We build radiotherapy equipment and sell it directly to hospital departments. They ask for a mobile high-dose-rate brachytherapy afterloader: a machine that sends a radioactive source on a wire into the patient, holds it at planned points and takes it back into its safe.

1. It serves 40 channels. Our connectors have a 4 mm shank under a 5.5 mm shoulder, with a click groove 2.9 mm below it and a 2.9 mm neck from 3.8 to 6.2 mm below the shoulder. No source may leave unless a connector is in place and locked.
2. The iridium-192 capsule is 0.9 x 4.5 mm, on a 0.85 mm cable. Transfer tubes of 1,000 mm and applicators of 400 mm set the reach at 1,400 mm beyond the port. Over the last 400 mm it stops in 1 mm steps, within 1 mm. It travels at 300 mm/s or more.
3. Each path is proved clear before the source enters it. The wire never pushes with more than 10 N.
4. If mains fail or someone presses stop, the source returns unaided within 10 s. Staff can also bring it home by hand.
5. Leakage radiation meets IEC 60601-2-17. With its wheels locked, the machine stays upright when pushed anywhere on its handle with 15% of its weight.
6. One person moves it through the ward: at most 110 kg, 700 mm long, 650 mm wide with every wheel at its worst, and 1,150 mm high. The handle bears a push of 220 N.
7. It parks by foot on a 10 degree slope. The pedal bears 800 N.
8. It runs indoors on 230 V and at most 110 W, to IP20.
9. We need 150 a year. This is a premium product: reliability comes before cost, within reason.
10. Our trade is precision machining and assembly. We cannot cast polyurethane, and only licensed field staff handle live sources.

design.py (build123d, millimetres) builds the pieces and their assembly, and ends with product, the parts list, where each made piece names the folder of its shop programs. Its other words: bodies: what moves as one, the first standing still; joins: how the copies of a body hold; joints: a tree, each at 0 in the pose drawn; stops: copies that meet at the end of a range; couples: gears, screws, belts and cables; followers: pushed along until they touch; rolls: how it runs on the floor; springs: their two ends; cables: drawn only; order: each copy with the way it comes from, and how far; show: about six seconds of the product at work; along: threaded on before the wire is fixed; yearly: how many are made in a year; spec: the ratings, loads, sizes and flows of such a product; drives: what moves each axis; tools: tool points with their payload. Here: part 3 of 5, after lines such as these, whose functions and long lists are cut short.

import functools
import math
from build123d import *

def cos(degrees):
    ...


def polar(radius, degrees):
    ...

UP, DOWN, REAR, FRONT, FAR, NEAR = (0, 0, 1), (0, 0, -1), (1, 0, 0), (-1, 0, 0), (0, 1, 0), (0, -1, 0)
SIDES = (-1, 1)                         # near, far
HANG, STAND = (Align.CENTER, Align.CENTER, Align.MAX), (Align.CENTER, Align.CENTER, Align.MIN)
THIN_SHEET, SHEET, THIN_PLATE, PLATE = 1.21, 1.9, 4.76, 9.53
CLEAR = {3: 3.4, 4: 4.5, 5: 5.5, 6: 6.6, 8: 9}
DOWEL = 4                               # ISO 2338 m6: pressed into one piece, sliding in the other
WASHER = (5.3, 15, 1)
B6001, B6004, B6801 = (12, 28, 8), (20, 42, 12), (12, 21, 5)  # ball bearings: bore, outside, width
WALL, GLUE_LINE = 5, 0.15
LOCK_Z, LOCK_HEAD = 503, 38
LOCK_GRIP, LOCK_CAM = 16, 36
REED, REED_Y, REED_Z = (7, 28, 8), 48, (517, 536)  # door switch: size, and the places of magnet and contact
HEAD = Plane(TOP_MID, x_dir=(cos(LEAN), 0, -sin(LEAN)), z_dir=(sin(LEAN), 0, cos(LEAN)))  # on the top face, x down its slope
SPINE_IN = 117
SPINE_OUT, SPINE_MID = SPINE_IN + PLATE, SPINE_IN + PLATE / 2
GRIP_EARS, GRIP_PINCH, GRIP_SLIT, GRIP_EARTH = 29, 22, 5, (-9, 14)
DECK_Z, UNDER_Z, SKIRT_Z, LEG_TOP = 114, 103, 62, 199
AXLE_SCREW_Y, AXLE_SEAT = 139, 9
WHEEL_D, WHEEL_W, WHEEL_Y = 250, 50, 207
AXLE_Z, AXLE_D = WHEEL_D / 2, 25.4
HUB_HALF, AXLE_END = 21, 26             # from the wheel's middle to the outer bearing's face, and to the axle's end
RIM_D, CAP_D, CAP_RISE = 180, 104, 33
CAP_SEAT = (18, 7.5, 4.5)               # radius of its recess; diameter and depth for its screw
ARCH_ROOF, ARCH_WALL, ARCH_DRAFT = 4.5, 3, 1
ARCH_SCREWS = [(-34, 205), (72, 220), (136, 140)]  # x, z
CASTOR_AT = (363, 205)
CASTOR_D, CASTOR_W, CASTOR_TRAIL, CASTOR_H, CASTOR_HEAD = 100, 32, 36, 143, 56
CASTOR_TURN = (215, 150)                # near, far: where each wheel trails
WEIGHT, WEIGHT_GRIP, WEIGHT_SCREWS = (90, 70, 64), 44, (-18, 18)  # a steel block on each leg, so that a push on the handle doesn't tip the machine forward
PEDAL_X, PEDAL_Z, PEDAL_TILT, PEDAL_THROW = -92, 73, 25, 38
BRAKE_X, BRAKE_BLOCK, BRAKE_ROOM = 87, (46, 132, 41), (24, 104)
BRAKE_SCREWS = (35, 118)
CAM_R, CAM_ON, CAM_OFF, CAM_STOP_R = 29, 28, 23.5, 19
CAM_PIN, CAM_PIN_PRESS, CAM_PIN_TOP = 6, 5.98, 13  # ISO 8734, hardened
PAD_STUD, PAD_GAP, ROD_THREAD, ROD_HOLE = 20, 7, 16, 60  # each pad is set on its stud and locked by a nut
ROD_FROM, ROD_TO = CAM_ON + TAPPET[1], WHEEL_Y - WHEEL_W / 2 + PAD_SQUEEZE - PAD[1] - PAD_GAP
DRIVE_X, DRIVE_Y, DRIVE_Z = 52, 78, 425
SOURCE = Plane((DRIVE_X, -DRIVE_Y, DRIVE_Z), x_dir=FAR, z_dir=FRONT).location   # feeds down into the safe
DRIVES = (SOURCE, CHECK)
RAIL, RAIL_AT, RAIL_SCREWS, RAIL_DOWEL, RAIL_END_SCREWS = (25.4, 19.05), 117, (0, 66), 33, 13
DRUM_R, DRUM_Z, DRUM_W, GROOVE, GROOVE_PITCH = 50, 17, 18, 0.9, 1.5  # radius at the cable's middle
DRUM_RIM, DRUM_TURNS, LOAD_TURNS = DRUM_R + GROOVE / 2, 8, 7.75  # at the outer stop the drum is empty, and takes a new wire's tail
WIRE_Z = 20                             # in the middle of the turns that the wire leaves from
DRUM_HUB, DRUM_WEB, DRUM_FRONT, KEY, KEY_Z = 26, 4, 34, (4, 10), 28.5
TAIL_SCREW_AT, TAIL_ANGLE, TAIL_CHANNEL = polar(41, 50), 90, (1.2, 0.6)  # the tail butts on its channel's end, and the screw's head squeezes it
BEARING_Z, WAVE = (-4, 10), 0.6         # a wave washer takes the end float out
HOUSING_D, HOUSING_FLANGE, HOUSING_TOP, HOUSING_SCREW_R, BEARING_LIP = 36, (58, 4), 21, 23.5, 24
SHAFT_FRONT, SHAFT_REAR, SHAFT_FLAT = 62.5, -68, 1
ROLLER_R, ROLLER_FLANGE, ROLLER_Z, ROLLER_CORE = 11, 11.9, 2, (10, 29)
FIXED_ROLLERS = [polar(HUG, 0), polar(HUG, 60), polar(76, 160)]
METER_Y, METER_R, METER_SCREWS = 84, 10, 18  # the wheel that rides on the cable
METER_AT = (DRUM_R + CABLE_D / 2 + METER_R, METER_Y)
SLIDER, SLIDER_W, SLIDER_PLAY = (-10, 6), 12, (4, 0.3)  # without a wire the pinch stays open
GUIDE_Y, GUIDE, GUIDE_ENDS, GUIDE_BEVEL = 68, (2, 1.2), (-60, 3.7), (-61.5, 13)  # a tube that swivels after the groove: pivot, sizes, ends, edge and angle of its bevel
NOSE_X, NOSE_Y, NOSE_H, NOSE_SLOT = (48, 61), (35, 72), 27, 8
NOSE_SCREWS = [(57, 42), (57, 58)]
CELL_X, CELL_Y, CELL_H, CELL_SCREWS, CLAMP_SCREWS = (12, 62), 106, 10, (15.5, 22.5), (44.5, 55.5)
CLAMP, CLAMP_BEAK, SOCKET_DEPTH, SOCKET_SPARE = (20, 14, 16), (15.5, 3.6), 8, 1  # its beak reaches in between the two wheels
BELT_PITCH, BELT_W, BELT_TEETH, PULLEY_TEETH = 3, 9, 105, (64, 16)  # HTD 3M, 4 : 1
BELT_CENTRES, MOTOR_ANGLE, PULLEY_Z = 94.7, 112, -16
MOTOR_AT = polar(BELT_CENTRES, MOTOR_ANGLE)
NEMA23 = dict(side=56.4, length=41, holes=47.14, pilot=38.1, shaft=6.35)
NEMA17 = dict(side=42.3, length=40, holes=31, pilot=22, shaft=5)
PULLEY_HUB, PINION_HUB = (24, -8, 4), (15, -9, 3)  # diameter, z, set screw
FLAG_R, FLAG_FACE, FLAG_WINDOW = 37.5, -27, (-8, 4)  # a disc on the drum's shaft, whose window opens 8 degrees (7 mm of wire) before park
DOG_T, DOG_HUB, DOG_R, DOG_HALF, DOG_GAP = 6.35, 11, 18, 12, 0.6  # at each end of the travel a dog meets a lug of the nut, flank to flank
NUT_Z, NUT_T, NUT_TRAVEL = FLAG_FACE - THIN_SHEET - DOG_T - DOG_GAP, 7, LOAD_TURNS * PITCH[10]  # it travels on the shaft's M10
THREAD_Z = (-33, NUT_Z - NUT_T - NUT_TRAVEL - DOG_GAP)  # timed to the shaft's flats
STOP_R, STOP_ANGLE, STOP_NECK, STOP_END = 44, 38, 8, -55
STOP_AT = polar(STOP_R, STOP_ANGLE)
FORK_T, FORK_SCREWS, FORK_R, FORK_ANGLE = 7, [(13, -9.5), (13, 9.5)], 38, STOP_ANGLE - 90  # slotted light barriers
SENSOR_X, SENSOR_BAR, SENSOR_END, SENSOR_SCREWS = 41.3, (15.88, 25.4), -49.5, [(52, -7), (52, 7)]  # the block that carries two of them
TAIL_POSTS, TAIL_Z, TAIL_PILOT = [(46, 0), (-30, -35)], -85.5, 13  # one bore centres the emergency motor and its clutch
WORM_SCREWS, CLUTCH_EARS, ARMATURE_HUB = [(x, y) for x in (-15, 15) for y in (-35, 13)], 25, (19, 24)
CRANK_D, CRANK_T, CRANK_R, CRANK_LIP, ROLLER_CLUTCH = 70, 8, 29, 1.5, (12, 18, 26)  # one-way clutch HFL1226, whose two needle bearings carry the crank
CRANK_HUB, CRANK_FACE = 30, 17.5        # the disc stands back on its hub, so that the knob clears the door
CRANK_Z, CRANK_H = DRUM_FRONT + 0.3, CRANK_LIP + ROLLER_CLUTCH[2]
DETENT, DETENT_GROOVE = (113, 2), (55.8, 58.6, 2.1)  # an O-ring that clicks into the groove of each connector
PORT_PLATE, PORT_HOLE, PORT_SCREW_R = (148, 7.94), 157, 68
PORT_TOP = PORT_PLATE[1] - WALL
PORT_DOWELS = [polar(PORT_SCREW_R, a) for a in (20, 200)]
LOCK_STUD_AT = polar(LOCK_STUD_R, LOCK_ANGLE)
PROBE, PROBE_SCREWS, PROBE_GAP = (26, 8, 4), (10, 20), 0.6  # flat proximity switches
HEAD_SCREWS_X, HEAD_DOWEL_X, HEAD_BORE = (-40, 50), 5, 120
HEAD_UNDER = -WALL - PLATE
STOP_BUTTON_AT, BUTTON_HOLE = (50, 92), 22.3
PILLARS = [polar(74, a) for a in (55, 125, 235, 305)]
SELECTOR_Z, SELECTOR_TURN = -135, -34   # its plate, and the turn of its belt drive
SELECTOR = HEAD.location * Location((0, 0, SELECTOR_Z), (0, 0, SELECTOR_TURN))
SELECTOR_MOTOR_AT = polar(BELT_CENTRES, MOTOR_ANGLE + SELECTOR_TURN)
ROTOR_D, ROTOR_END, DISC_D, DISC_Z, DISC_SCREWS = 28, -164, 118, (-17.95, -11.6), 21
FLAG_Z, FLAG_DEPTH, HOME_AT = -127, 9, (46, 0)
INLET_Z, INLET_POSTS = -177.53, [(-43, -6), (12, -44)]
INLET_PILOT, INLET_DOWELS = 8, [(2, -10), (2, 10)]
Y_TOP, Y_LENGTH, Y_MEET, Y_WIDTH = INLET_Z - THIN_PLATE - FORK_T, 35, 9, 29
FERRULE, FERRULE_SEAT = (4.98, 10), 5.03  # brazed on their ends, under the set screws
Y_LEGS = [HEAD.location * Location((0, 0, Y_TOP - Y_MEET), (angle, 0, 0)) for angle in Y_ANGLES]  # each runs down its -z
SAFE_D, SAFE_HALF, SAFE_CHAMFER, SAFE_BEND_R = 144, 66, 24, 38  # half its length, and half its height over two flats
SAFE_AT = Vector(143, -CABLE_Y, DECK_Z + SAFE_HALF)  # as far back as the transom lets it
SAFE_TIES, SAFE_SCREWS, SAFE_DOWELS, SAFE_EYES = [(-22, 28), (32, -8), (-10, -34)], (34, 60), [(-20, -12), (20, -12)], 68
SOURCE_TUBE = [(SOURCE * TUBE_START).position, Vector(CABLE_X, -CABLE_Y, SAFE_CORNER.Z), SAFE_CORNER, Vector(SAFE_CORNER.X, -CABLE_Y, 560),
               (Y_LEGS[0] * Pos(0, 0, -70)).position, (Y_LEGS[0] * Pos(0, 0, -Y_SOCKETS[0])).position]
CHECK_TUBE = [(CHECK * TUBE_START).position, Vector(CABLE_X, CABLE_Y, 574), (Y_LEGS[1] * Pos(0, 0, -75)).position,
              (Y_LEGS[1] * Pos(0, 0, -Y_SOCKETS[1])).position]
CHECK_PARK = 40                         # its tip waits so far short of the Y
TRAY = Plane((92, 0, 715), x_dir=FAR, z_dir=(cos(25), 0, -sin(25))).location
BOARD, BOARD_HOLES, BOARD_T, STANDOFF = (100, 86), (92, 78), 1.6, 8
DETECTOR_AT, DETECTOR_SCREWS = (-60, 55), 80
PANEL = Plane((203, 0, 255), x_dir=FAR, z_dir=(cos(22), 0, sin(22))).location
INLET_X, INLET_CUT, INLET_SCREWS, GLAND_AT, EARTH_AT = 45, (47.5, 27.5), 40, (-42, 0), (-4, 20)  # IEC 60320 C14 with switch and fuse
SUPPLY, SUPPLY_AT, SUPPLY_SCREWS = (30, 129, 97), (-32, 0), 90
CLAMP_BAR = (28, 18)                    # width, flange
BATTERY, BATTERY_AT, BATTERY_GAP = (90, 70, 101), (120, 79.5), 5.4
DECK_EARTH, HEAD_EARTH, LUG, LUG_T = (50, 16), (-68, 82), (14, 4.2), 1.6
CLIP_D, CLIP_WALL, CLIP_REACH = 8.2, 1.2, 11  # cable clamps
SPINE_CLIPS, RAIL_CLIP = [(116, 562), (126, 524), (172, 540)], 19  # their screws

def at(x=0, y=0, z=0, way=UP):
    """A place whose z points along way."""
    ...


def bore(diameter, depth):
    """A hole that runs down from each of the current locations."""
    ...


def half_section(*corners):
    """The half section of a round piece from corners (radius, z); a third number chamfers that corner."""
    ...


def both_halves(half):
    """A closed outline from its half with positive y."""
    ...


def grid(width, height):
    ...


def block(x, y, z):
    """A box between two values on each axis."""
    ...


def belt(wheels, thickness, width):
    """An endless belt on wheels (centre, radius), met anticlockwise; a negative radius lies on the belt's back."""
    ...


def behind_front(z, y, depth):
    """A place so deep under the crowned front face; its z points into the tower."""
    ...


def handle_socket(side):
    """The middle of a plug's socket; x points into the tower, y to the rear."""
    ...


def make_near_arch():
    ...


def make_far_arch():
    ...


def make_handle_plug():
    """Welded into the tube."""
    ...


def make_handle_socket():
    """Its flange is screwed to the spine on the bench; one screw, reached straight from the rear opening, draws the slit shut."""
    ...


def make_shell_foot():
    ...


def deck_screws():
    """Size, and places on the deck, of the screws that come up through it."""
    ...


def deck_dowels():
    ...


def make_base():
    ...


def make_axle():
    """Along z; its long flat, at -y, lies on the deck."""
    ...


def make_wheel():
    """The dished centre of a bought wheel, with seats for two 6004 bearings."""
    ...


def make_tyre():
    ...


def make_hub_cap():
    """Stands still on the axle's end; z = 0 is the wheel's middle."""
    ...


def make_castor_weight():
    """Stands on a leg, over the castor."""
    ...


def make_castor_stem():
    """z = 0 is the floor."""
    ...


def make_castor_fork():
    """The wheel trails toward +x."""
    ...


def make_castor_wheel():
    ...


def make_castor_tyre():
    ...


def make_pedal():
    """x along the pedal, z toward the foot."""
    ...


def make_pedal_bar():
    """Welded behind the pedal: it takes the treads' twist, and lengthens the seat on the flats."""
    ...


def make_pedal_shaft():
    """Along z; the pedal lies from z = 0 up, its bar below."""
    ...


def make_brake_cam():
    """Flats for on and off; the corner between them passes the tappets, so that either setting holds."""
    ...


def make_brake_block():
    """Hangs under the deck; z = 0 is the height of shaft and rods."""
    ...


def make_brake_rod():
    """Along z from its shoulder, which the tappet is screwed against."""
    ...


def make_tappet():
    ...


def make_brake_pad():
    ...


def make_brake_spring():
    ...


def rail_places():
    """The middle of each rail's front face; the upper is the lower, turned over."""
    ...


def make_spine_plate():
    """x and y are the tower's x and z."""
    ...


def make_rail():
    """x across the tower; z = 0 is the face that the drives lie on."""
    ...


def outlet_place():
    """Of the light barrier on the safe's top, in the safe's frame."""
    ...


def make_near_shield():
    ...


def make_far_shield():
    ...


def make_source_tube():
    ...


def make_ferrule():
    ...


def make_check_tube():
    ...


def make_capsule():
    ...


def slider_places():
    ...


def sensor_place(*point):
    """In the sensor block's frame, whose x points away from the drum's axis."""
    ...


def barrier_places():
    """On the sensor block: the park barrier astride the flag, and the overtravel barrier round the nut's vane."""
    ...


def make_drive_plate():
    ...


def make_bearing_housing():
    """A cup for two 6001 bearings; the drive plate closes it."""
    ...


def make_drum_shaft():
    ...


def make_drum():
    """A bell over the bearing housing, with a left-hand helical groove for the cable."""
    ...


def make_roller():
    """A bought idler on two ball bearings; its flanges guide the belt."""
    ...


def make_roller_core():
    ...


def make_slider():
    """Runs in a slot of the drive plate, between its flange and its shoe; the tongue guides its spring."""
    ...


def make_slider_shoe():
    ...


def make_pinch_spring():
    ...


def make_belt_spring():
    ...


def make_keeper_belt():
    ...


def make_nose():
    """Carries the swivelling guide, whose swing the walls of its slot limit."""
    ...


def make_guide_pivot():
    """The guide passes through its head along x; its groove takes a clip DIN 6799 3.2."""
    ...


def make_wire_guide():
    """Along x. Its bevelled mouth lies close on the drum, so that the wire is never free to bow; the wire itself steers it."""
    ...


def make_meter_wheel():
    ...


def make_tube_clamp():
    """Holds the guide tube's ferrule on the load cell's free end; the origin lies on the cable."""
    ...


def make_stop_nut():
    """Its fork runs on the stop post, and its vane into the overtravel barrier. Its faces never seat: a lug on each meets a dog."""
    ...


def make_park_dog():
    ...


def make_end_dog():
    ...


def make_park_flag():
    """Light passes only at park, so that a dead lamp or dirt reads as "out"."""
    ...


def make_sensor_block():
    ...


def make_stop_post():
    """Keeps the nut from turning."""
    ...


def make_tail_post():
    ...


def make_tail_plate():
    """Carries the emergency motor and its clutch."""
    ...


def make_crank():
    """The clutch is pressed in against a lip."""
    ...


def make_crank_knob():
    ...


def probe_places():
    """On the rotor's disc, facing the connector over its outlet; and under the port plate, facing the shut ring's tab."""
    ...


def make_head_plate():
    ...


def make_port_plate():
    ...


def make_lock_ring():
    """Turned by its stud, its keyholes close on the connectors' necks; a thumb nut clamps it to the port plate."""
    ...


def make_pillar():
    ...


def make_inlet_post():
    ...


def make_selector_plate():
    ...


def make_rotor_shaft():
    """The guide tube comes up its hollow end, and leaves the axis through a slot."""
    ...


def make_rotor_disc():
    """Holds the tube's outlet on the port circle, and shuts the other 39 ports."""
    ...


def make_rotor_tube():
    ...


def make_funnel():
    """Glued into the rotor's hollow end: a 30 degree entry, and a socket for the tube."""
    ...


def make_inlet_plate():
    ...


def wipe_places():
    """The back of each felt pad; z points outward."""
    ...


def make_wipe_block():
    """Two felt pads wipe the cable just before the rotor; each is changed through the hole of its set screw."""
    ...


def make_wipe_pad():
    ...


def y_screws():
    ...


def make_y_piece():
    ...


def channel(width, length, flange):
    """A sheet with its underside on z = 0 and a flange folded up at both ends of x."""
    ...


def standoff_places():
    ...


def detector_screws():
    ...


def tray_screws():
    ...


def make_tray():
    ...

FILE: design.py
def clamp_sizes():
    """Over the battery clamp's flanges, along and across."""
    return 2 * BATTERY[0] + BATTERY_GAP + 2 * SHEET + 0.4, BATTERY[1] + 2 * SHEET + 0.4


def make_battery_clamp():
    """Lies upside down over both batteries: a bar, and an arm across each."""
    (length, width), (bar, flange) = clamp_sizes(), CLAMP_BAR
    along_both, across = channel(length, bar, flange), channel(width, bar, flange)
    with BuildPart() as clamp:
        add(along_both)
        with Locations(*[Location((side * (BATTERY[0] + BATTERY_GAP) / 2, 0, 0), (0, 0, 90)) for side in SIDES]):
            add(across)
        with Locations((0, 0, SHEET)):
            bore(CLEAR[5], SHEET)
    return clamp.part


# ---------------------------------------------------------------- bought parts

def sleeve(inner, outer, length, edge=0):
    """A ring that stands on z = 0."""
    cut = (edge,) if edge else ()
    section = half_section((inner / 2, 0, *cut), (outer / 2, 0, *cut), (outer / 2, length, *cut), (inner / 2, length, *cut))
    with BuildPart() as ring:
        revolve(section, Axis.Z)
    return ring.part


def socket(across_flats, z, depth):
    hexagon = Face(Wire.make_polygon([(*polar(across_flats / 2 / cos(30), 60 * k), z) for k in range(6)]))
    add(Solid.extrude(hexagon, (0, 0, -depth)), mode=Mode.SUBTRACT)


@functools.cache
def cap_screw(size, length):
    """ISO 4762."""
    head, key = {3: (5.5, 2.5), 4: (7, 3), 5: (8.5, 4), 6: (10, 5), 8: (13, 6)}[size]
    section = half_section((0, -length), (size / 2, -length, min(0.12 * size, 0.6)), (size / 2, 0), (head / 2, 0), (head / 2, size, 0.09 * size), (0, size))
    with BuildPart() as screw:
        revolve(section, Axis.Z)
        socket(key, size, 0.55 * size)
    return screw.part


@functools.cache
def button_screw(size, length):
    """ISO 7380."""
    radius, height, key = 0.95 * size, 0.55 * size, {3: 2, 4: 2.5, 5: 3}[size]
    with BuildPart() as screw:
        with BuildSketch(Plane.XZ):
            with BuildLine():
                Polyline((0.4 * size, height), (0, height), (0, -length), (0.38 * size, -length), (size / 2, 0.12 * size - length), (size / 2, 0), (radius, 0), (radius, 0.15 * height))
                SagittaArc((radius, 0.15 * height), (0.4 * size, height), -0.07 * size)
            make_face()
        revolve(axis=Axis.Z)
        socket(key, height, 0.6 * height)
    return screw.part


@functools.cache
def set_screw(size, length):
    """ISO 4026."""
    section = half_section((0, -length), (size / 2, -length, 0.12 * size), (size / 2, 0), (0, 0))
    with BuildPart() as screw:
        revolve(section, Axis.Z)
        socket(size / 2, 0, 0.39 * length)
    return screw.part


@functools.cache
def dowel(length, diameter=DOWEL):
    """ISO 2338 or ISO 8734."""
    section = half_section((0, 0), (diameter / 2, 0, diameter / 10), (diameter / 2, length, diameter / 10), (0, length))
    with BuildPart() as pin:
        revolve(section, Axis.Z)
    return pin.part


def hex_nut(size, across_flats, height):
    with BuildPart() as nut:
        with BuildSketch():
            RegularPolygon(across_flats / 2, 6, major_radius=False)
            Circle(size / 2, mode=Mode.SUBTRACT)
        extrude(amount=height)
    return nut.part


def bearing_ring(sizes, outer):
    bore_d, outside, width = sizes
    race, rim = (bore_d + 0.32 * (outside - bore_d) + 0.06 * outer) / 2, (outside if outer else bore_d) / 2
    section = half_section((race, 0), (race, width / 2 - 0.5), (race + 0.5, width / 2), (race, width / 2 + 0.5), (race, width), (rim, width, 0.3), (rim, 0, 0.3))
    with BuildPart() as ring:
        revolve(section, Axis.Z)
    return ring.part


def make_guide_clip():
    with BuildPart() as clip:
        with BuildSketch():
            Circle(3.5)
            Circle(1.6, mode=Mode.SUBTRACT)
            Rectangle(4, 2.7, align=(Align.MIN, Align.CENTER), mode=Mode.SUBTRACT)
        extrude(amount=0.6)
    return clip.part


def make_detent_ring():
    with BuildPart() as ring:
        Torus(sum(DETENT) / 2, DETENT[1] / 2)
    return ring.part


def make_probe():
    """Its sensing face lies on x = 0."""
    with BuildPart() as probe:
        Box(*PROBE, align=(Align.MIN, Align.CENTER, Align.MIN))
        with Locations(*[(x, 0, PROBE[2]) for x in PROBE_SCREWS]):
            bore(3.2, PROBE[2])
    return probe.part


def make_circlip():
    with BuildPart() as clip:
        with BuildSketch():
            Circle(12.1)
            with Locations((11, 0)):
                RectangleRounded(5, 9, 1.5)
            Circle(9.5, mode=Mode.SUBTRACT)
            Rectangle(20, 1.5, align=(Align.MIN, Align.CENTER), mode=Mode.SUBTRACT)
        extrude(amount=1.2)
    return clip.part


def make_clinch_nut():
    section = half_section((2, -0.9), (2.7, -0.9), (2.7, 0), (3.95, 0), (3.95, 2), (2, 2))
    with BuildPart() as nut:
        revolve(section, Axis.Z)
    return nut.part


def make_key():
    with BuildPart() as key:
        with BuildSketch():
            SlotOverall(KEY[1], KEY[0])
        extrude(amount=KEY[0])
        chamfer(key.edges().filter_by(Plane.XY), 0.2)
    return key.part


def make_lock_stud():
    section = half_section((0, 0), (2, 0), (2, 18, 0.48), (0, 18))
    with BuildPart() as stud:
        revolve(section, Axis.Z)
    return stud.part


def make_thumb_nut():
    """DIN 466."""
    section = half_section((2, 0), (4, 0), (4, 5.2), (8, 5.2), (8, 9.2), (2, 9.2))
    with BuildPart() as nut:
        revolve(section, Axis.Z)
    return nut.part


def make_reed_case():
    """The door switch and its magnet have the same case."""
    with BuildPart() as case:
        Box(*REED, align=STAND)
        fillet(case.edges().group_by(Axis.Z)[-1], 1)
    return case.part


def make_earth_lug():
    """The wire leaves along +x."""
    end, barrel = LUG
    with BuildPart() as lug:
        with BuildSketch():
            Circle(4)
            Polygon((0, -4), (4, -4), (end - 6, -barrel / 2), (end - 6, barrel / 2), (4, 4), (0, 4), align=None)
            Circle(2.15, mode=Mode.SUBTRACT)
        extrude(amount=LUG_T)
        with BuildSketch(Plane.YZ.offset(end)):
            with Locations((0, barrel / 2 + 0.05)):
                Circle(barrel / 2)
        extrude(amount=-7)
    return lug.part


def make_cable_clip():
    """Its screw stands on the origin; the bundle runs along y, at +x."""
    radius = CLIP_D / 2 + CLIP_WALL
    with BuildPart() as clip:
        with BuildSketch(Plane.XZ):
            Polygon((-5, 0), (CLIP_REACH, 0), (CLIP_REACH, 2 * CLIP_WALL), (-5, 2 * CLIP_WALL), align=None)
            with Locations((CLIP_REACH, radius)):
                Circle(radius)
                Circle(CLIP_D / 2, mode=Mode.SUBTRACT)
        extrude(amount=5, both=True)
        Cylinder(CLEAR[4] / 2, 10, mode=Mode.SUBTRACT)
    return clip.part


def make_fuse_holder():
    """Its strap lies under the battery clamp's screw."""
    with BuildPart() as holder:
        with BuildSketch():
            with Locations((0, 5)):
                SlotOverall(22, 12, rotation=90)
            Circle(CLEAR[5] / 2, mode=Mode.SUBTRACT)
        extrude(amount=1)
        with BuildSketch():
            with Locations((0, 15)):
                RectangleRounded(28, 13, 3)
        extrude(amount=24)
    return holder.part


def stepper(side, length, holes, pilot, shaft):
    """The flange's face is z = 0; NEMA 23 has through holes, NEMA 17 tapped ones."""
    with BuildPart() as motor:
        with BuildSketch() as outline:
            Rectangle(side, side)
            chamfer(outline.vertices(), 4 if side < 50 else 2.5)
        extrude(amount=-length)
        Cylinder(pilot / 2, 1.6, align=STAND)
        with Locations((0, 0, 1.6)):
            bore(shaft + 0.05, length)
        with Locations(*grid(holes, holes)):
            bore(*((5.1, 5) if side > 50 else (3, 5)))
        if side > 50:
            with Locations(*[(x, y, -5) for x, y in grid(holes + 6, holes + 6)]):
                Box(15, 15, length, align=HANG, mode=Mode.SUBTRACT)
    return motor.part


def d_shaft(diameter, start, end, flat_length, flat=0.5):
    section = half_section((0, start), (diameter / 2, start), (diameter / 2, end, 0.3), (0, end))
    with BuildPart() as shaft:
        revolve(section, Axis.Z)
        add(block((diameter / 2 - flat, 10), (-10, 10), (end - flat_length, end)), mode=Mode.SUBTRACT)
    return shaft.part


def make_motor_encoder():
    """Sits on a stepper's rear face, z = 0."""
    with BuildPart() as encoder:
        Cylinder(15, 14, align=HANG)
        fillet(encoder.edges().group_by(Axis.Z)[0], 2)
        add(block((0, 20), (-8, 8), (-10, 0)))
    return encoder.part


def pulley_radius(teeth):
    return teeth * BELT_PITCH / (2 * math.pi) - 0.38


def pulley(teeth, bore_d, hub_d, hub_z, screw, flanged=True):
    """HTD 3M; z = 0 is the middle of the teeth, and the hub's set screw lies at +x."""
    radius, half = pulley_radius(teeth), BELT_W / 2 + 0.5
    with BuildPart() as wheel:
        with BuildSketch():
            Circle(radius)
            with PolarLocations(radius - 0.3, teeth):
                Circle(0.9, mode=Mode.SUBTRACT)
        extrude(amount=half, both=True)
        if flanged:
            with Locations(*[(0, 0, side * (half + 0.5)) for side in SIDES]):
                Cylinder(radius + 2.7, 1)
        with Locations((0, 0, hub_z)):
            Cylinder(hub_d / 2, 2 * (abs(hub_z) - half - flanged))
        Cylinder(bore_d / 2, 40, mode=Mode.SUBTRACT)
        with Locations(at(hub_d / 2, 0, hub_z, REAR)):
            bore(screw, hub_d / 2)
    return wheel.part


def make_timing_belt():
    return belt([((0, 0), pulley_radius(PULLEY_TEETH[0])), (MOTOR_AT, pulley_radius(PULLEY_TEETH[1]))], 1.2, BELT_W)


def make_cable_encoder():
    """Its face is z = 0, the shaft points to +z."""
    with BuildPart() as encoder:
        Cylinder(13, 22, align=HANG)
        Cylinder(5, 3, align=STAND)
        with Locations((0, 0, 3)):
            bore(6.05, 18)
        with Locations(*[(0, side * METER_SCREWS / 2) for side in SIDES]):
            bore(3, 6)
    return encoder.part


def make_load_cell():
    with BuildPart() as cell:
        add([block(CELL_X, (-6, 6), (2, CELL_H)), block((CELL_X[0], CELL_SCREWS[1] + 3.5), (-6, 6), (0, 2))])
        with Locations((0, 0, CELL_H)):
            with Locations((31, 0), (36, 0)):
                bore(9.5, CELL_H)
            with Locations(*[(x, 0) for x in CELL_SCREWS]):
                bore(CLEAR[3], CELL_H)
            with Locations(*[(x, 0) for x in CLAMP_SCREWS]):
                bore(3, CELL_H)
    return cell.part


def make_light_barrier():
    """The beam crosses its slot at the origin."""
    with BuildPart() as fork:
        with BuildSketch():
            Polygon(*both_halves([(9, 2.5), (-3, 2.5), (-3, 6.5), (9, 6.5), (9, 12.7), (17, 12.7), (17, 5), (24, 5)]), align=None)
            with Locations(*FORK_SCREWS):
                Circle(1.6, mode=Mode.SUBTRACT)
        extrude(amount=-FORK_T)
    return fork.part


def make_home_sensor():
    """An M8 proximity switch that looks up from z = 0."""
    with BuildPart() as sensor:
        Cylinder(4, 30, align=HANG)
    return sensor.part


def make_emergency_motor():
    """A worm gear motor; its mounting face is z = 0, the motor lies at -y."""
    with BuildPart() as motor:
        with BuildSketch():
            with Locations((0, -11)):
                RectangleRounded(40, 58, 4)
        extrude(amount=-33)
        Cylinder(TAIL_PILOT / 2, 1, align=STAND)
        with Locations(at(0, -40, -16.5, NEAR)):
            Cylinder(15.75, 52, align=STAND)
            Cylinder(5, 56, align=STAND)
        with Locations((0, 0, 1)):
            bore(8.05, 26)
        with Locations(*WORM_SCREWS):
            bore(4, 6)
    return motor.part


def make_clutch_coil():
    """The three parts of the clutch stand on the tail plate, z = 0; the coil has a pilot, and the rotor's bearing."""
    with BuildPart() as coil:
        Cylinder(15, 12, align=STAND)
        with BuildSketch():
            SlotCenterToCenter(2 * CLUTCH_EARS, 9)
        extrude(amount=4)
        Cylinder(TAIL_PILOT / 2, 2, align=HANG)
        with Locations((0, 0, 12)):
            bore(16.1, 3.6)
            bore(9, 14)
        with Locations(*[(side * CLUTCH_EARS, 0, 4) for side in SIDES]):
            bore(3, 4)
    return coil.part


def clutch_half(hub_d, hub, disc, screw=0):
    """A toothed disc on a hub with a D bore of 8."""
    with BuildPart() as half:
        for diameter, (start, end) in ((hub_d, hub), (30, disc)):
            with Locations((0, 0, start)):
                Cylinder(diameter / 2, end - start, align=STAND)
        with BuildSketch():
            Circle(4)
            with Locations((4 - SHAFT_FLAT, 0)):
                Rectangle(4, 10, align=(Align.MIN, Align.CENTER), mode=Mode.SUBTRACT)
        extrude(amount=30, mode=Mode.SUBTRACT)
        if screw:
            with Locations(at(hub_d / 2, 0, sum(hub) / 2, REAR)):
                bore(screw, hub_d / 2)
    return half.part


def make_lock_barrel():
    """The door's face is z = 0."""
    radius = LOCK_HEAD / 2
    with BuildPart() as barrel:
        with BuildSketch() as flats:
            Circle(9.5)
            Rectangle(30, 16, mode=Mode.INTERSECT)
            fillet(flats.vertices(), 2)
        extrude(amount=0.2 - LOCK_GRIP)
        with BuildSketch(Plane.XZ):
            with BuildLine():
                Polyline((8, 7), (0, 7), (0, 0), (radius, 0), (radius, 1.5))
                TangentArc((8, 7), (radius, 1.5), tangent=(1, -0.15))
            make_face()
        revolve(axis=Axis.Z)
        Cylinder(6.55, 50, mode=Mode.SUBTRACT)
        with Locations((0, 0, 7)):
            bore(15.1, 1.55)
    return barrel.part


def make_lock_plug():
    """Its square end drives the cam."""
    section = half_section((0, 7.3), (7.5, 7.3, 0.3), (7.5, 5.5), (6.5, 5.5), (6.5, -LOCK_GRIP), (0, -LOCK_GRIP))
    with BuildPart() as plug:
        revolve(section, Axis.Z)
        with Locations((0, 0, -LOCK_GRIP)):
            Box(7, 7, 1.9, align=HANG)
        with Locations(at(0, 0, -LOCK_GRIP - 1.9, DOWN)):
            bore(4, 7)
        with Locations((0, 0, 7.3)):
            Box(7.5, 2, 14, align=HANG, mode=Mode.SUBTRACT)
    return plug.part


def make_lock_cam():
    """Locked, it points to +x."""
    with BuildPart() as cam:
        with BuildSketch():
            with Locations((LOCK_CAM / 2 - 4, 0)):
                SlotOverall(LOCK_CAM + 8, 16)
            Rectangle(7.05, 7.05, mode=Mode.SUBTRACT)
        extrude(amount=-2)
    return cam.part


def make_stop_button():
    """Collar and barrel; the panel's face is z = 0."""
    section = half_section((5.05, 9), (14.75, 9, 1), (14.75, 0), (11, 0), (11, -14), (5.05, -14))
    with BuildPart() as body:
        revolve(section, Axis.Z)
    return body.part

def make_stop_mushroom():
    with BuildPart() as head:
        with Locations((0, 0, 14)):
            Cylinder(15, 12, align=STAND)
        fillet(head.edges().group_by(Axis.Z)[-1], 6)
        Cylinder(5, 28)
    return head.part


def make_stop_contacts():
    """Two opening contacts, on the ring that clamps the button to the shell."""
    with BuildPart() as contacts:
        with Locations((0, 0, -WALL)):
            Cylinder(14.5, 11, align=HANG)
        add(block((-14, 14), (-15, 15), (-44, -WALL - 11)))
        with Locations((0, 0, -WALL)):
            bore(22, 9)
            bore(10.1, 16)
    return contacts.part


def make_detector():
    """A Geiger-Muller tube on its high-voltage module."""
    with BuildPart() as detector:
        with BuildSketch():
            RectangleRounded(DETECTOR_SCREWS + 10, 36, 3)
            with Locations(*[(side * DETECTOR_SCREWS / 2, 0) for side in SIDES]):
                Circle(1.6, mode=Mode.SUBTRACT)
        extrude(amount=BOARD_T)
        add(block((-30, 30), (-16, -1), (BOARD_T, 13)))
        with Locations(at(0, 9, 8, REAR)):
            Cylinder(7.5, 66)
    return detector.part


def make_supply():
    """Stands on a long side; its terminals lie at +y."""
    depth, length, height = SUPPLY
    with BuildPart() as supply:
        Box(depth, length, height, align=STAND)
        add(block((-depth / 2, 3), (length / 2 - 17, length / 2), (12, height)), mode=Mode.SUBTRACT)
        with Locations(*[(-2, length / 2 - 9, 22 + 9.5 * k) for k in range(7)]):
            Box(10, 10, 7.5)
        with Locations(*[at(-depth / 2, y, z, FRONT) for y in range(-52, 40, 15) for z in (28, 68)]):
            Box(4, 28, 1.5, align=HANG, mode=Mode.SUBTRACT)
        with Locations(*[at(0, side * SUPPLY_SCREWS / 2, 0, DOWN) for side in SIDES]):
            bore(3, 6)
    return supply.part


def make_battery():
    length, width, height = BATTERY
    with BuildPart() as battery:
        with BuildSketch():
            RectangleRounded(length, width, 3)
        extrude(amount=height)
        fillet(battery.edges().group_by(Axis.Z)[-1], 2)
        with Locations(*[(side * 28, width / 2 - 8, height) for side in SIDES]):
            Box(4.8, 0.8, 6, align=STAND)
    return battery.part


def make_mains_inlet():
    """Its flange lies on z = 0."""
    length, width = INLET_CUT
    with BuildPart() as inlet:
        with BuildSketch():
            RectangleRounded(length + 4, width + 3.5, 2)
            SlotCenterToCenter(INLET_SCREWS, 10, rotation=90)
            with Locations(*[(0, side * INLET_SCREWS / 2) for side in SIDES]):
                Circle(CLEAR[3] / 2, mode=Mode.SUBTRACT)
        extrude(amount=3)
        with BuildSketch():
            RectangleRounded(length - 0.4, width - 0.4, 2)
        extrude(amount=-24)
        add(block((-22, -5), (-12, 12), (-14, 3)), mode=Mode.SUBTRACT)
        add([block((-1, 5), (-12, 12), (3, 4)), block((9, 20), (-10, 10), (3, 6))])
        with Locations((-11, 0, -14), (-15, -7, -14), (-15, 7, -14)):
            Box(4, 2, 14, align=STAND)
    return inlet.part


def make_gland():
    section = half_section((4.5, -8), (8, -8), (8, 0), (7.6, 0), (7.6, 5.5), (10.6, 5.5), (10.6, 25, 3), (4.5, 25))
    flats = hex_nut(10, 19, 3.5)
    with BuildPart() as gland:
        revolve(section, Axis.Z)
        add(flats)
    return gland.part


# ---------------------------------------------------------------- standard parts, by their use

SCREWS = {  # standard, thread, length; all but those of covers and earth leads are set with medium thread-locker
    "Axle screw": ("ISO4762", 8, 40), "Cap screw": ("ISO4762", 4, 10), "Pedal screw": ("ISO7380", 5, 12), "Brake screw": ("ISO4762", 5, 50),
    "Spine screw": ("ISO4762", 6, 25), "Safe screw": ("ISO4762", 8, 25), "Supply screw": ("ISO4762", 3, 16), "Pinch screw": ("ISO4762", 8, 30),
    "Rail screw": ("ISO4762", 5, 20), "Arch screw": ("ISO7380", 5, 12), "Handle screw": ("ISO4762", 8, 25), "Cover screw": ("ISO7380", 4, 12),
    "Tie screw": ("ISO4762", 8, 60), "Drive screw": ("ISO4762", 5, 20), "Housing screw": ("ISO4762", 4, 12), "Roller screw": ("ISO4762", 5, 40),
    "Drum set screw": ("ISO4026", 4, 5), "Tail clamp screw": ("ISO7380", 3, 4), "Nose screw": ("ISO4762", 4, 35), "Dog set screw": ("ISO4026", 4, 6),
    "Encoder screw": ("ISO4762", 3, 14), "Meter set screw": ("ISO4026", 3, 3), "Cell screw": ("ISO4762", 3, 16), "Clamp screw": ("ISO4762", 3, 25),
    "Tube set screw": ("ISO4026", 3, 4), "Motor screw": ("ISO4762", 4, 12), "Pinion set screw": ("ISO4026", 3, 4), "Pulley set screw": ("ISO4026", 4, 6),
    "Stop post screw": ("ISO4762", 4, 55), "Tail post screw": ("ISO4762", 5, 16), "Tail plate screw": ("ISO4762", 5, 12), "Sensor block screw": ("ISO4762", 4, 20),
    "Barrier screw": ("ISO4762", 3, 12), "Armature set screw": ("ISO4026", 3, 5), "Probe screw": ("ISO7380", 3, 8), "Wipe screw": ("ISO4026", 5, 8),
    "Worm screw": ("ISO4762", 4, 10), "Clutch screw": ("ISO4762", 3, 8), "Crank screw": ("ISO7380", 4, 8), "Head screw": ("ISO4762", 5, 14),
    "Pillar screw": ("ISO4762", 5, 12), "Selector screw": ("ISO4762", 5, 16), "Port screw": ("ISO4762", 4, 12), "Bezel screw": ("ISO7380", 4, 20),
    "Disc screw": ("ISO4762", 3, 10), "Selector motor screw": ("ISO7380", 3, 14), "Inlet post screw": ("ISO4762", 5, 16), "Inlet screw": ("ISO4762", 5, 12),
    "Y screw": ("ISO4762", 3, 55), "Y set screw": ("ISO4026", 3, 4), "Tray screw": ("ISO4762", 4, 14), "Board screw": ("ISO4762", 3, 6),
    "Panel screw": ("ISO7380", 4, 10), "Mains screw": ("ISO7380", 3, 8), "Earth stud": ("ISO7380", 4, 12), "Battery screw": ("ISO4762", 5, 110),
    "Lock screw": ("ISO7380", 4, 6), "Earth screw": ("ISO4762", 4, 10), "Clip screw": ("ISO7380", 4, 10),
    "Weight screw": ("ISO4762", 8, 60)}
CAM_PINS = {"Cam pin": 30, "Cam stop pin": 16}
PINS = {"Deck dowel": 20, "Foot pin": 30, "Rail dowel": 20, "Head dowel": 20, "Port dowel": 16, "Inlet dowel": 16, "Home flag": 45, "Hinge pin": 80}  # ISO 2338


def screw(use):
    standard, size, length = SCREWS[use]
    return {"ISO4762": cap_screw, "ISO7380": button_screw, "ISO4026": set_screw}[standard](size, length)


def pin(use):
    return dowel(PINS[use]) if use in PINS else dowel(CAM_PINS[use], CAM_PIN)


# ---------------------------------------------------------------- places in the whole

WHEELS = [at(0, side * WHEEL_Y, AXLE_Z, (0, side, 0)) for side in SIDES]
FORKS = [Location((CASTOR_AT[0], side * CASTOR_AT[1], 0), (0, 0, turn)) for side, turn in zip(SIDES, CASTOR_TURN)]
CASTOR_WHEELS = [fork * at(CASTOR_TRAIL, 0, CASTOR_D / 2, FAR) for fork in FORKS]
WEIGHTS = [Pos(CASTOR_AT[0], side * CASTOR_AT[1], LEG_TOP) for side in SIDES]
PEDAL = Plane((PEDAL_X, 0, PEDAL_Z), x_dir=NEAR, z_dir=FRONT).location * Rot(0, 0, PEDAL_TILT)
BRAKE = Pos(BRAKE_X, 0, PEDAL_Z)
RODS = [at(BRAKE_X, side * ROD_FROM, PEDAL_Z, (0, side, 0)) for side in SIDES]
SAFE = at(*SAFE_AT, NEAR)
TOP = HEAD.location
ROLLERS = [Pos(*place) for place in FIXED_ROLLERS] + slider_places()
PARK_Z = DRUM_Z + DRUM_W / 2 - GROOVE_PITCH * DRUM_TURNS  # where the parked wire leaves the drum
GUIDE_PARK = math.degrees(math.atan((WIRE_Z - PARK_Z) / GUIDE_Y))
GUIDE_SWING = math.degrees(math.atan((NOSE_SLOT - GUIDE[0]) / 2 / (GUIDE_Y - NOSE_Y[0])))  # to either wall of the nose's slot
WIRE_GUIDE = at(DRUM_R, GUIDE_Y, WIRE_Z, REAR) * Rot(0, 0, GUIDE_PARK)
DOGS = [Pos(0, 0, FLAG_FACE - THIN_SHEET), Pos(0, 0, THREAD_Z[1])]  # park, end
BARRIERS = [drive * sensor_place() * place for drive in DRIVES for place in barrier_places()] + [SAFE * outlet_place()]
FERRULES = [at(*tube[end], tube[next_to] - tube[end]) for tube in (SOURCE_TUBE, CHECK_TUBE) for end, next_to in ((0, 1), (-1, -2))]
SOCKETS = [handle_socket(side) for side in SIDES]
PROBES = [TOP * place for place in probe_places()]
WIPERS = [TOP * Pos(0, 0, INLET_Z) * place for place in wipe_places()]
METER = Pos(*METER_AT)
STEPPERS = [drive * at(*MOTOR_AT, 0, DOWN) for drive in DRIVES] + [TOP * at(*SELECTOR_MOTOR_AT, SELECTOR_Z, DOWN)]
BELTS = [frame * Pos(0, 0, PULLEY_Z) for frame in (*DRIVES, SELECTOR)]
PULLEYS = BELTS[:2] + [TOP * Pos(0, 0, SELECTOR_Z + PULLEY_Z)]
PINIONS = [motor * Pos(0, 0, -PULLEY_Z) for motor in STEPPERS]
TAIL, WORM = SOURCE * Pos(0, 0, TAIL_Z), SOURCE * Pos(0, 0, TAIL_Z - THIN_PLATE)
RING, THUMB_NUT = TOP * Pos(0, 0, -WALL), TOP * Pos(*LOCK_STUD_AT, PORT_TOP)
BUTTON = TOP * Pos(*STOP_BUTTON_AT)
BATTERIES = [Pos(BATTERY_AT[0] + side * (BATTERY[0] + BATTERY_GAP) / 2, BATTERY_AT[1], DECK_Z) for side in SIDES]
BATTERY_TOP = Pos(*BATTERY_AT, DECK_Z + BATTERY[2] + SHEET)
MAGNET, DOOR_SWITCH = behind_front(REED_Z[0], REED_Y, WALL), behind_front(REED_Z[1], REED_Y, WALL + GLUE_LINE)
STUD_LUGS = [PANEL * at(*EARTH_AT, -k * (LUG_T + 3.2), DOWN) * Rot(0, 0, turn) for k, turn in enumerate((-30, -90))]  # from the inlet; onward
FRAME_LUGS = [Location((*DECK_EARTH, DECK_Z), (0, 0, 180)), TOP * at(*HEAD_EARTH, HEAD_UNDER, DOWN) * Rot(0, 0, 90), SOCKETS[1] * at(GRIP_EARS, *GRIP_EARTH, REAR) * Rot(0, 0, -90)]
CLIPS = {"outside": [Plane((SPINE_CLIPS[0][0], side * SPINE_OUT, SPINE_CLIPS[0][1]), x_dir=REAR, z_dir=(0, side, 0)).location for side in SIDES],
         "middle": [Plane((DRIVE_X + PLATE + RAIL[0], side * RAIL_CLIP, DRIVE_Z + RAIL_AT), x_dir=(0, -side, 0), z_dir=REAR).location for side in SIDES],
         "inside": [Plane((x, SPINE_IN, z), x_dir=way, z_dir=NEAR).location for (x, z), way in zip(SPINE_CLIPS[1:], (REAR, FRONT))]}
CLIP_PLACES = [place for places in CLIPS.values() for place in places]
TIPS = [at(*SAFE_AT) * Rot(0, 45, 0), Y_LEGS[1] * Pos(0, 0, -CHECK_PARK)]  # source, check


def on_drives(*places):
    return [drive * place for drive in DRIVES for place in places]


def under_deck(size):
    return [at(x, y, UNDER_Z, DOWN) for x, y in deck_screws()[size]]


def rail_ends():
    return [rail * at(end * SPINE_OUT, 0, side * RAIL_END_SCREWS / 2 - RAIL[0] / 2, (end, 0, 0)) for rail in rail_places() for end in SIDES for side in SIDES]


if __name__ == "__main__":
    spine_plate, rail, handle_plug, handle_grip, shell_foot = make_spine_plate(), make_rail(), make_handle_plug(), make_handle_socket(), make_shell_foot()
    wheel, wheel_tyre, hub_cap, circlip = make_wheel(), make_tyre(), make_hub_cap(), make_circlip()
    castor_stem, castor_fork, castor_wheel, castor_tyre = make_castor_stem(), make_castor_fork(), make_castor_wheel(), make_castor_tyre()
    brake_rod, tappet, brake_pad, brake_spring = make_brake_rod(), make_tappet(), make_brake_pad(), make_brake_spring()
    drive_plate, bearing_housing, drum_shaft, drum, key = make_drive_plate(), make_bearing_housing(), make_drum_shaft(), make_drum(), make_key()
    roller, roller_core, slider, slider_shoe, keeper_belt = make_roller(), make_roller_core(), make_slider(), make_slider_shoe(), make_keeper_belt()
    belt_spring, pinch_spring, reed_case, earth_lug, cable_clip = make_belt_spring(), make_pinch_spring(), make_reed_case(), make_earth_lug(), make_cable_clip()
    nose, guide_pivot, wire_guide, guide_clip = make_nose(), make_guide_pivot(), make_wire_guide(), make_guide_clip()
    meter_wheel, cable_encoder, ferrule, probe, wipe_pad = make_meter_wheel(), make_cable_encoder(), make_ferrule(), make_probe(), make_wipe_pad()
    park_flag, park_dog, end_dog, sensor_block = make_park_flag(), make_park_dog(), make_end_dog(), make_sensor_block()
    load_cell, tube_clamp, stop_nut, stop_post, light_barrier = make_load_cell(), make_tube_clamp(), make_stop_nut(), make_stop_post(), make_light_barrier()
    drive_motor, motor_encoder, timing_belt, capsule = stepper(**NEMA23), make_motor_encoder(), make_timing_belt(), make_capsule()
    drive_pinion, large_pulley = pulley(PULLEY_TEETH[1], NEMA23["shaft"], *PINION_HUB), pulley(PULLEY_TEETH[0], B6001[0], *PULLEY_HUB, flanged=False)
    tail_post, pillar, inlet_post, battery, washer = make_tail_post(), make_pillar(), make_inlet_post(), make_battery(), sleeve(*WASHER)

    assembly = Compound(children=[
        Pos() * make_base(),  # Base-1
        at(0, 0, AXLE_Z, NEAR) * make_axle(),  # Axle-1
        *[Pos(0, side * AXLE_SCREW_Y, AXLE_Z + AXLE_SEAT) * screw("Axle screw") for side in SIDES],  # Axle screw
        *[place * wheel for place in WHEELS],  # Wheel
        *[place * wheel_tyre for place in WHEELS],  # Tyre
        *[place * Pos(0, 0, z) * bearing_ring(B6004, False) for place in WHEELS for z in (-HUB_HALF, HUB_HALF - B6004[2])],  # Wheel bearing inner
        *[place * Pos(0, 0, z) * bearing_ring(B6004, True) for place in WHEELS for z in (-HUB_HALF, HUB_HALF - B6004[2])],  # Wheel bearing outer
        *[place * Pos(0, 0, HUB_HALF + 0.05) * circlip for place in WHEELS],  # Circlip
        *[place * hub_cap for place in WHEELS],  # Hub cap
        *[place * Pos(0, 0, CAP_RISE - CAP_SEAT[2]) * screw("Cap screw") for place in WHEELS],  # Cap screw
        *[place * castor_stem for place in FORKS],  # Castor stem
        *[place * castor_fork for place in FORKS],  # Castor fork
        *[place * castor_wheel for place in CASTOR_WHEELS],  # Castor wheel
        *[place * castor_tyre for place in CASTOR_WHEELS],  # Castor tyre
        *[place * make_castor_weight() for place in WEIGHTS],  # Castor weight
        *[place * Pos(0, y, WEIGHT_GRIP) * screw("Weight screw") for place in WEIGHTS for y in WEIGHT_SCREWS],  # Weight screw

        PEDAL * make_pedal(),  # Pedal-1
        PEDAL * make_pedal_bar(),  # Pedal bar-1
        PEDAL * make_pedal_shaft(),  # Pedal shaft-1
        PEDAL * Pos(0, 0, THIN_PLATE) * washer,  # Pedal washer-1
        PEDAL * Pos(0, 0, THIN_PLATE + WASHER[2]) * screw("Pedal screw"),  # Pedal screw-1
        BRAKE * make_brake_block(),  # Brake block-1
        *[BRAKE * at(x, y, UNDER_Z - PEDAL_Z - BRAKE_BLOCK[2], DOWN) * screw("Brake screw") for x, y in grid(*BRAKE_SCREWS)],  # Brake screw
        BRAKE * at(way=REAR) * make_brake_cam(),  # Brake cam-1
        BRAKE * at(0, 0, CAM_PIN_TOP, DOWN) * pin("Cam pin"),  # Cam pin-1
        *[BRAKE * at(side * BRAKE_BLOCK[0] / 2, 0, CAM_STOP_R, (-side, 0, 0)) * pin("Cam stop pin") for side in SIDES],  # Cam stop pin
        *[place * brake_rod for place in RODS],  # Brake rod
        *[place * tappet for place in RODS],  # Tappet
        *[place * brake_spring for place in RODS],  # Brake spring
        *[place * Pos(0, 0, ROD_TO - ROD_FROM) * hex_nut(6, 10, 3) for place in RODS],  # Pad nut
        *[place * Pos(0, 0, ROD_TO - ROD_FROM + PAD_GAP) * brake_pad for place in RODS],  # Brake pad

        *[at(0, side * SPINE_MID + PLATE / 2, 0, NEAR) * spine_plate for side in SIDES],  # Spine plate
        *[Pos(x, y, UNDER_Z) * pin("Deck dowel") for x, y in deck_dowels()],  # Deck dowel
        *[place * screw("Spine screw") for place in under_deck(6)],  # Spine screw
        *[place * rail for place in rail_places()],  # Rail
        *[place * screw("Rail screw") for place in rail_ends()],  # Rail screw
        *[place * Pos(side * (DRIVE_Y - RAIL_DOWEL), 0, -11) * pin("Rail dowel") for place in rail_places() for side in SIDES],  # Rail dowel
        Pos() * make_near_arch(),  # Near arch-1
        Pos() * make_far_arch(),  # Far arch-1
        *[at(x, side * (SPINE_OUT + ARCH_WALL), z, (0, side, 0)) * screw("Arch screw") for side in SIDES for x, z in ARCH_SCREWS],  # Arch screw

        SAFE * make_near_shield(),  # Near shield-1
        SAFE * make_far_shield(),  # Far shield-1
        *[SAFE * Pos(x, y, SAFE_HALF - 14) * screw("Tie screw") for x, y in SAFE_TIES],  # Tie screw
        *[place * screw("Safe screw") for place in under_deck(8)],  # Safe screw
        Pos() * make_source_tube(),  # Source tube-1
        Pos() * make_check_tube(),  # Check tube-1
        *[place * ferrule for place in FERRULES],  # Ferrule
        TIPS[0] * capsule,  # Source capsule-1
        TIPS[1] * capsule,  # Check tip-1

        *[place * drive_plate for place in DRIVES],  # Drive plate
        *[place * screw("Drive screw") for place in on_drives(*[Pos(x, side * RAIL_AT) for x in RAIL_SCREWS for side in SIDES])],  # Drive screw
        *[place * bearing_housing for place in DRIVES],  # Bearing housing
        *[place * screw("Housing screw") for place in on_drives(*[Pos(*polar(HOUSING_SCREW_R, 120 * k), HOUSING_FLANGE[1]) for k in range(3)])],  # Housing screw
        *[place * bearing_ring(B6001, False) for place in on_drives(*[Pos(0, 0, z) for z in BEARING_Z])],  # Drum bearing inner
        *[place * bearing_ring(B6001, True) for place in on_drives(*[Pos(0, 0, z) for z in BEARING_Z])],  # Drum bearing outer
        *[place * sleeve(23.5, 27.6, WAVE) for place in on_drives(Pos(0, 0, BEARING_Z[1] + B6001[2]))],  # Drum wave washer
        *[place * drum_shaft for place in DRIVES],  # Drum shaft
        *[place * sleeve(12.05, 16, DRUM_WEB) for place in on_drives(Pos(0, 0, BEARING_Z[1] + B6001[2]))],  # Drum spacer
        *[place * drum for place in DRIVES],  # Drum
        *[place * key for place in on_drives(at(3.5, 0, KEY_Z, REAR) * Rot(0, 0, 90))],  # Key
        *[place * screw("Drum set screw") for place in on_drives(at(12.5, 0, (DRUM_Z + DRUM_W / 2 + DRUM_FRONT) / 2, REAR))],  # Drum set screw
        *[place * screw("Tail clamp screw") for place in on_drives(Pos(*TAIL_SCREW_AT, DRUM_Z + DRUM_W / 2))],  # Tail clamp screw
        *[place * slider for place in on_drives(*slider_places())],  # Slider
        *[place * at(SLIDER[0], 0, -PLATE / 2, FRONT) * belt_spring for place in on_drives(slider_places()[0])],  # Belt spring
        *[place * at(SLIDER[0], 0, -PLATE / 2, FRONT) * pinch_spring for place in on_drives(slider_places()[1])],  # Pinch spring
        *[place * slider_shoe for place in on_drives(*slider_places())],  # Slider shoe
        *[place * sleeve(WASHER[0], ROLLER_CORE[0], ROLLER_Z) for place in on_drives(*ROLLERS[:3])],  # Roller washer
        *[place * roller for place in on_drives(*ROLLERS)],  # Roller
        *[place * roller_core for place in on_drives(*ROLLERS)],  # Roller core
        *[place * Pos(0, 0, ROLLER_Z + ROLLER_CORE[1]) * screw("Roller screw") for place in on_drives(*ROLLERS)],  # Roller screw
        *[place * keeper_belt for place in on_drives(Pos(0, 0, DRUM_Z))],  # Keeper belt
        *[place * nose for place in DRIVES],  # Nose
        *[place * screw("Nose screw") for place in on_drives(*[Pos(x, y, NOSE_H) for x, y in NOSE_SCREWS])],  # Nose screw
        *[place * guide_pivot for place in on_drives(WIRE_GUIDE)],  # Guide pivot
        *[place * wire_guide for place in on_drives(WIRE_GUIDE)],  # Wire guide
        *[place * guide_clip for place in on_drives(at(NOSE_X[1] + 0.15, GUIDE_Y, WIRE_Z, REAR) * Rot(0, 0, -90))],  # Guide clip
        *[place * cable_encoder for place in on_drives(METER * Pos(0, 0, -PLATE))],  # Cable encoder
        *[place * d_shaft(6, -PLATE - 14.9, DRUM_Z + 6, 19) for place in on_drives(METER)],  # Cable encoder shaft
        *[place * screw("Encoder screw") for place in on_drives(*[METER * Pos(0, side * METER_SCREWS / 2) for side in SIDES])],  # Encoder screw
        *[place * meter_wheel for place in on_drives(METER)],  # Meter wheel
        *[place * screw("Meter set screw") for place in on_drives(METER * at(5.5, 0, 7.5, REAR))],  # Meter set screw
        *[place * load_cell for place in on_drives(Pos(0, CELL_Y))],  # Load cell
        *[place * screw("Cell screw") for place in on_drives(*[Pos(x, CELL_Y, CELL_H) for x in CELL_SCREWS])],  # Cell screw
        *[place * tube_clamp for place in on_drives(Pos(DRUM_R, CELL_Y, WIRE_Z))],  # Tube clamp
        *[place * screw("Clamp screw") for place in on_drives(*[Pos(x, CELL_Y, CELL_H + CLAMP[2]) for x in CLAMP_SCREWS])],  # Clamp screw
        *[place * screw("Tube set screw") for place in on_drives(Pos(DRUM_R, CELL_Y + 3, WIRE_Z + FERRULE[0] / 2 + 4))],  # Tube set screw
        *[place * drive_motor for place in STEPPERS[:2]],  # Drive motor
        *[place * d_shaft(NEMA23["shaft"], 1.7 - NEMA23["length"], 22, 17) for place in STEPPERS[:2]],  # Drive rotor
        *[place * Location((0, 0, -NEMA23["length"]), (0, 0, 180)) * motor_encoder for place in STEPPERS[:2]],  # Drive encoder
        *[place * screw("Motor screw") for place in on_drives(*[Pos(*MOTOR_AT) * Pos(x, y, 5) for x, y in grid(NEMA23["holes"], NEMA23["holes"])])],  # Motor screw
        *[place * drive_pinion for place in PINIONS[:2]],  # Drive pinion
        *[place * at(motor["shaft"] / 2 + 3.5, 0, PINION_HUB[1], REAR) * screw("Pinion set screw") for place, motor in zip(PINIONS, (NEMA23, NEMA23, NEMA17))],  # Pinion set screw
        *[place * large_pulley for place in PULLEYS],  # Pulley
        *[place * at(B6001[0] / 2 - SHAFT_FLAT + 6, 0, PULLEY_HUB[1], REAR) * screw("Pulley set screw") for place in PULLEYS],  # Pulley set screw
        *[place * timing_belt for place in BELTS],  # Timing belt
        *[place * park_flag for place in on_drives(Pos(0, 0, FLAG_FACE))],  # Park flag
        *[place * park_dog for place in on_drives(DOGS[0])],  # Park dog
        *[place * end_dog for place in on_drives(DOGS[1])],  # End dog
        *[place * screw("Dog set screw") for place in on_drives(*[dog_at * at(shaft / 2 - SHAFT_FLAT + 6, 0, -DOG_T / 2, REAR) for dog_at, shaft in zip(DOGS, (B6001[0], 8))])],  # Dog set screw
        *[place * stop_nut for place in on_drives(Location((0, 0, NUT_Z), (0, 0, STOP_ANGLE)))],  # Stop nut
        *[place * stop_post for place in on_drives(Pos(*STOP_AT))],  # Stop post
        *[place * screw("Stop post screw") for place in on_drives(at(*STOP_AT, STOP_END, DOWN))],  # Stop post screw
        *[place * sensor_block for place in on_drives(sensor_place())],  # Sensor block
        *[place * screw("Sensor block screw") for place in on_drives(*[sensor_place(*point) for point in SENSOR_SCREWS])],  # Sensor block screw
        *[place * light_barrier for place in (*BARRIERS, TOP * Pos(0, 0, Y_TOP + FORK_T))],  # Light barrier
        *[place * Pos(x, y) * screw("Barrier screw") for place in BARRIERS for x, y in FORK_SCREWS],  # Barrier screw

        *[SOURCE * Pos(x, y, -PLATE) * tail_post for x, y in TAIL_POSTS],  # Tail post
        *[SOURCE * Pos(x, y) * screw("Tail post screw") for x, y in TAIL_POSTS],  # Tail post screw
        TAIL * make_tail_plate(),  # Tail plate-1
        *[WORM * at(x, y, 0, DOWN) * screw("Tail plate screw") for x, y in TAIL_POSTS],  # Tail plate screw
        WORM * make_emergency_motor(),  # Emergency motor-1
        WORM * d_shaft(8, -24.9, 20.5, 8, SHAFT_FLAT),  # Emergency shaft-1
        *[TAIL * Pos(x, y) * screw("Worm screw") for x, y in WORM_SCREWS],  # Worm screw
        TAIL * make_clutch_coil(),  # Clutch coil-1
        TAIL * clutch_half(16, (8.5, 12.2), (12.2, 16)),  # Clutch rotor-1
        TAIL * clutch_half(16, ARMATURE_HUB, (16.3, 19), 3),  # Clutch armature-1
        TAIL * at(4 - SHAFT_FLAT + 5, 0, sum(ARMATURE_HUB) / 2, REAR) * screw("Armature set screw"),  # Armature set screw-1
        *[WORM * at(side * CLUTCH_EARS, 0, 0, DOWN) * screw("Clutch screw") for side in SIDES],  # Clutch screw
        SOURCE * Pos(0, 0, CRANK_Z) * make_crank(),  # Crank-1
        SOURCE * Pos(0, 0, CRANK_Z + CRANK_LIP) * sleeve(ROLLER_CLUTCH[0] + 0.02, *ROLLER_CLUTCH[1:]),  # One-way clutch-1
        SOURCE * Pos(CRANK_R, 0, CRANK_Z + CRANK_FACE) * make_crank_knob(),  # Crank knob-1
        SOURCE * Pos(0, 0, SHAFT_FRONT) * washer,  # Crank washer-1
        SOURCE * Pos(0, 0, SHAFT_FRONT + WASHER[2]) * screw("Crank screw"),  # Crank screw-1

        TOP * make_head_plate(),  # Head plate-1
        *[TOP * Pos(x, side * SPINE_MID, HEAD_UNDER + 4) * screw("Head screw") for x in HEAD_SCREWS_X for side in SIDES],  # Head screw
        *[TOP * at(HEAD_DOWEL_X, side * SPINE_MID, -WALL, DOWN) * pin("Head dowel") for side in SIDES],  # Head dowel
        TOP * make_port_plate(),  # Port plate-1
        *[TOP * Pos(*polar(PORT_SCREW_R, 90 * k), PORT_TOP - 4.44) * screw("Port screw") for k in range(4)],  # Port screw
        *[TOP * Pos(x, y, HEAD_UNDER) * pin("Port dowel") for x, y in PORT_DOWELS],  # Port dowel
        TOP * Pos(0, 0, DETENT_GROOVE[2] - DETENT[1] / 2 - WALL) * make_detent_ring(),  # Detent ring-1
        *[place * probe for place in PROBES],  # Probe
        *[place * Pos(x, 0, PROBE[2]) * screw("Probe screw") for place in PROBES for x in PROBE_SCREWS],  # Probe screw
        RING * make_lock_ring(),  # Lock ring-1
        RING * Pos(*LOCK_STUD_AT, -SHEET) * make_lock_stud(),  # Lock stud-1
        THUMB_NUT * make_thumb_nut(),  # Thumb nut-1
        *[TOP * Pos(x, y, HEAD_UNDER) * pillar for x, y in PILLARS],  # Pillar
        *[TOP * Pos(x, y, HEAD_UNDER + 4) * screw("Pillar screw") for x, y in PILLARS],  # Pillar screw
        TOP * Pos(0, 0, SELECTOR_Z) * make_selector_plate(),  # Selector plate-1
        *[TOP * at(x, y, SELECTOR_Z - PLATE, DOWN) * screw("Selector screw") for x, y in PILLARS],  # Selector screw
        *[TOP * Pos(0, 0, z) * bearing_ring(B6801, False) for z in (-WALL, SELECTOR_Z - B6801[2])],  # Rotor bearing inner
        *[TOP * Pos(0, 0, z) * bearing_ring(B6801, True) for z in (-WALL, SELECTOR_Z - B6801[2])],  # Rotor bearing outer
        TOP * Pos(0, 0, B6801[2] - WALL) * sleeve(17.5, 20.6, WAVE),  # Rotor wave washer-1
        TOP * make_rotor_shaft(),  # Rotor shaft-1
        TOP * make_rotor_disc(),  # Rotor disc-1
        *[TOP * Pos(0, side * DISC_SCREWS / 2, DISC_Z[1] - 3.2) * screw("Disc screw") for side in SIDES],  # Disc screw
        TOP * make_rotor_tube(),  # Rotor tube-1

        TOP * Pos(0, 0, ROTOR_END) * make_funnel(),  # Funnel-1
        TOP * at(ROTOR_D / 2 - FLAG_DEPTH, 0, FLAG_Z, REAR) * pin("Home flag"),  # Home flag-1
        TOP * Pos(*HOME_AT, FLAG_Z - 3) * make_home_sensor(),  # Home sensor-1
        *[TOP * Pos(*HOME_AT, z) * hex_nut(8, 13, 4) for z in (SELECTOR_Z, SELECTOR_Z - PLATE - 4)],  # Sensor nut
        STEPPERS[2] * stepper(**NEMA17),  # Selector motor-1
        STEPPERS[2] * d_shaft(NEMA17["shaft"], 1.7 - NEMA17["length"], 22, 17),  # Selector rotor-1
        STEPPERS[2] * Pos(0, 0, -NEMA17["length"]) * motor_encoder,  # Selector encoder-1
        *[STEPPERS[2] * Pos(x, y, PLATE) * screw("Selector motor screw") for x, y in grid(NEMA17["holes"], NEMA17["holes"])],  # Selector motor screw
        PINIONS[2] * pulley(PULLEY_TEETH[1], NEMA17["shaft"], *PINION_HUB),  # Selector pinion-1
        *[TOP * Pos(x, y, SELECTOR_Z - PLATE) * inlet_post for x, y in INLET_POSTS],  # Inlet post
        *[TOP * Pos(x, y, SELECTOR_Z) * screw("Inlet post screw") for x, y in INLET_POSTS],  # Inlet post screw
        TOP * Pos(0, 0, INLET_Z) * make_inlet_plate(),  # Inlet plate-1
        *[TOP * at(x, y, INLET_Z - THIN_PLATE, DOWN) * screw("Inlet screw") for x, y in INLET_POSTS],  # Inlet screw
        *[TOP * at(x, y, INLET_Z, DOWN) * pin("Inlet dowel") for x, y in INLET_DOWELS],  # Inlet dowel
        TOP * Pos(0, 0, INLET_Z) * make_wipe_block(),  # Wipe block-1
        *[place * wipe_pad for place in WIPERS],  # Wipe pad
        *[place * Pos(0, 0, 8) * screw("Wipe screw") for place in WIPERS],  # Wipe screw
        TOP * Pos(0, 0, Y_TOP) * make_y_piece(),  # Y-piece-1
        *[TOP * at(x, y, Y_TOP - Y_LENGTH, DOWN) * screw("Y screw") for x, y in FORK_SCREWS],  # Y screw
        *[TOP * Pos(0, 0, Y_TOP) * place * Pos(0, 0, 4) * screw("Y set screw") for place in y_screws()],  # Y set screw

        TRAY * make_tray(),  # Tray-1
        *[TRAY * place * at(0, 0, -SHEET, DOWN) * make_clinch_nut() for place in tray_screws()],  # Clinch nut
        *[TRAY * place * Pos(0, 0, PLATE) * screw("Tray screw") for place in tray_screws()],  # Tray screw
        *[TRAY * Pos(x, y) * sleeve(3, 4.2, STANDOFF) for x, y in standoff_places() + detector_screws()],  # Standoff
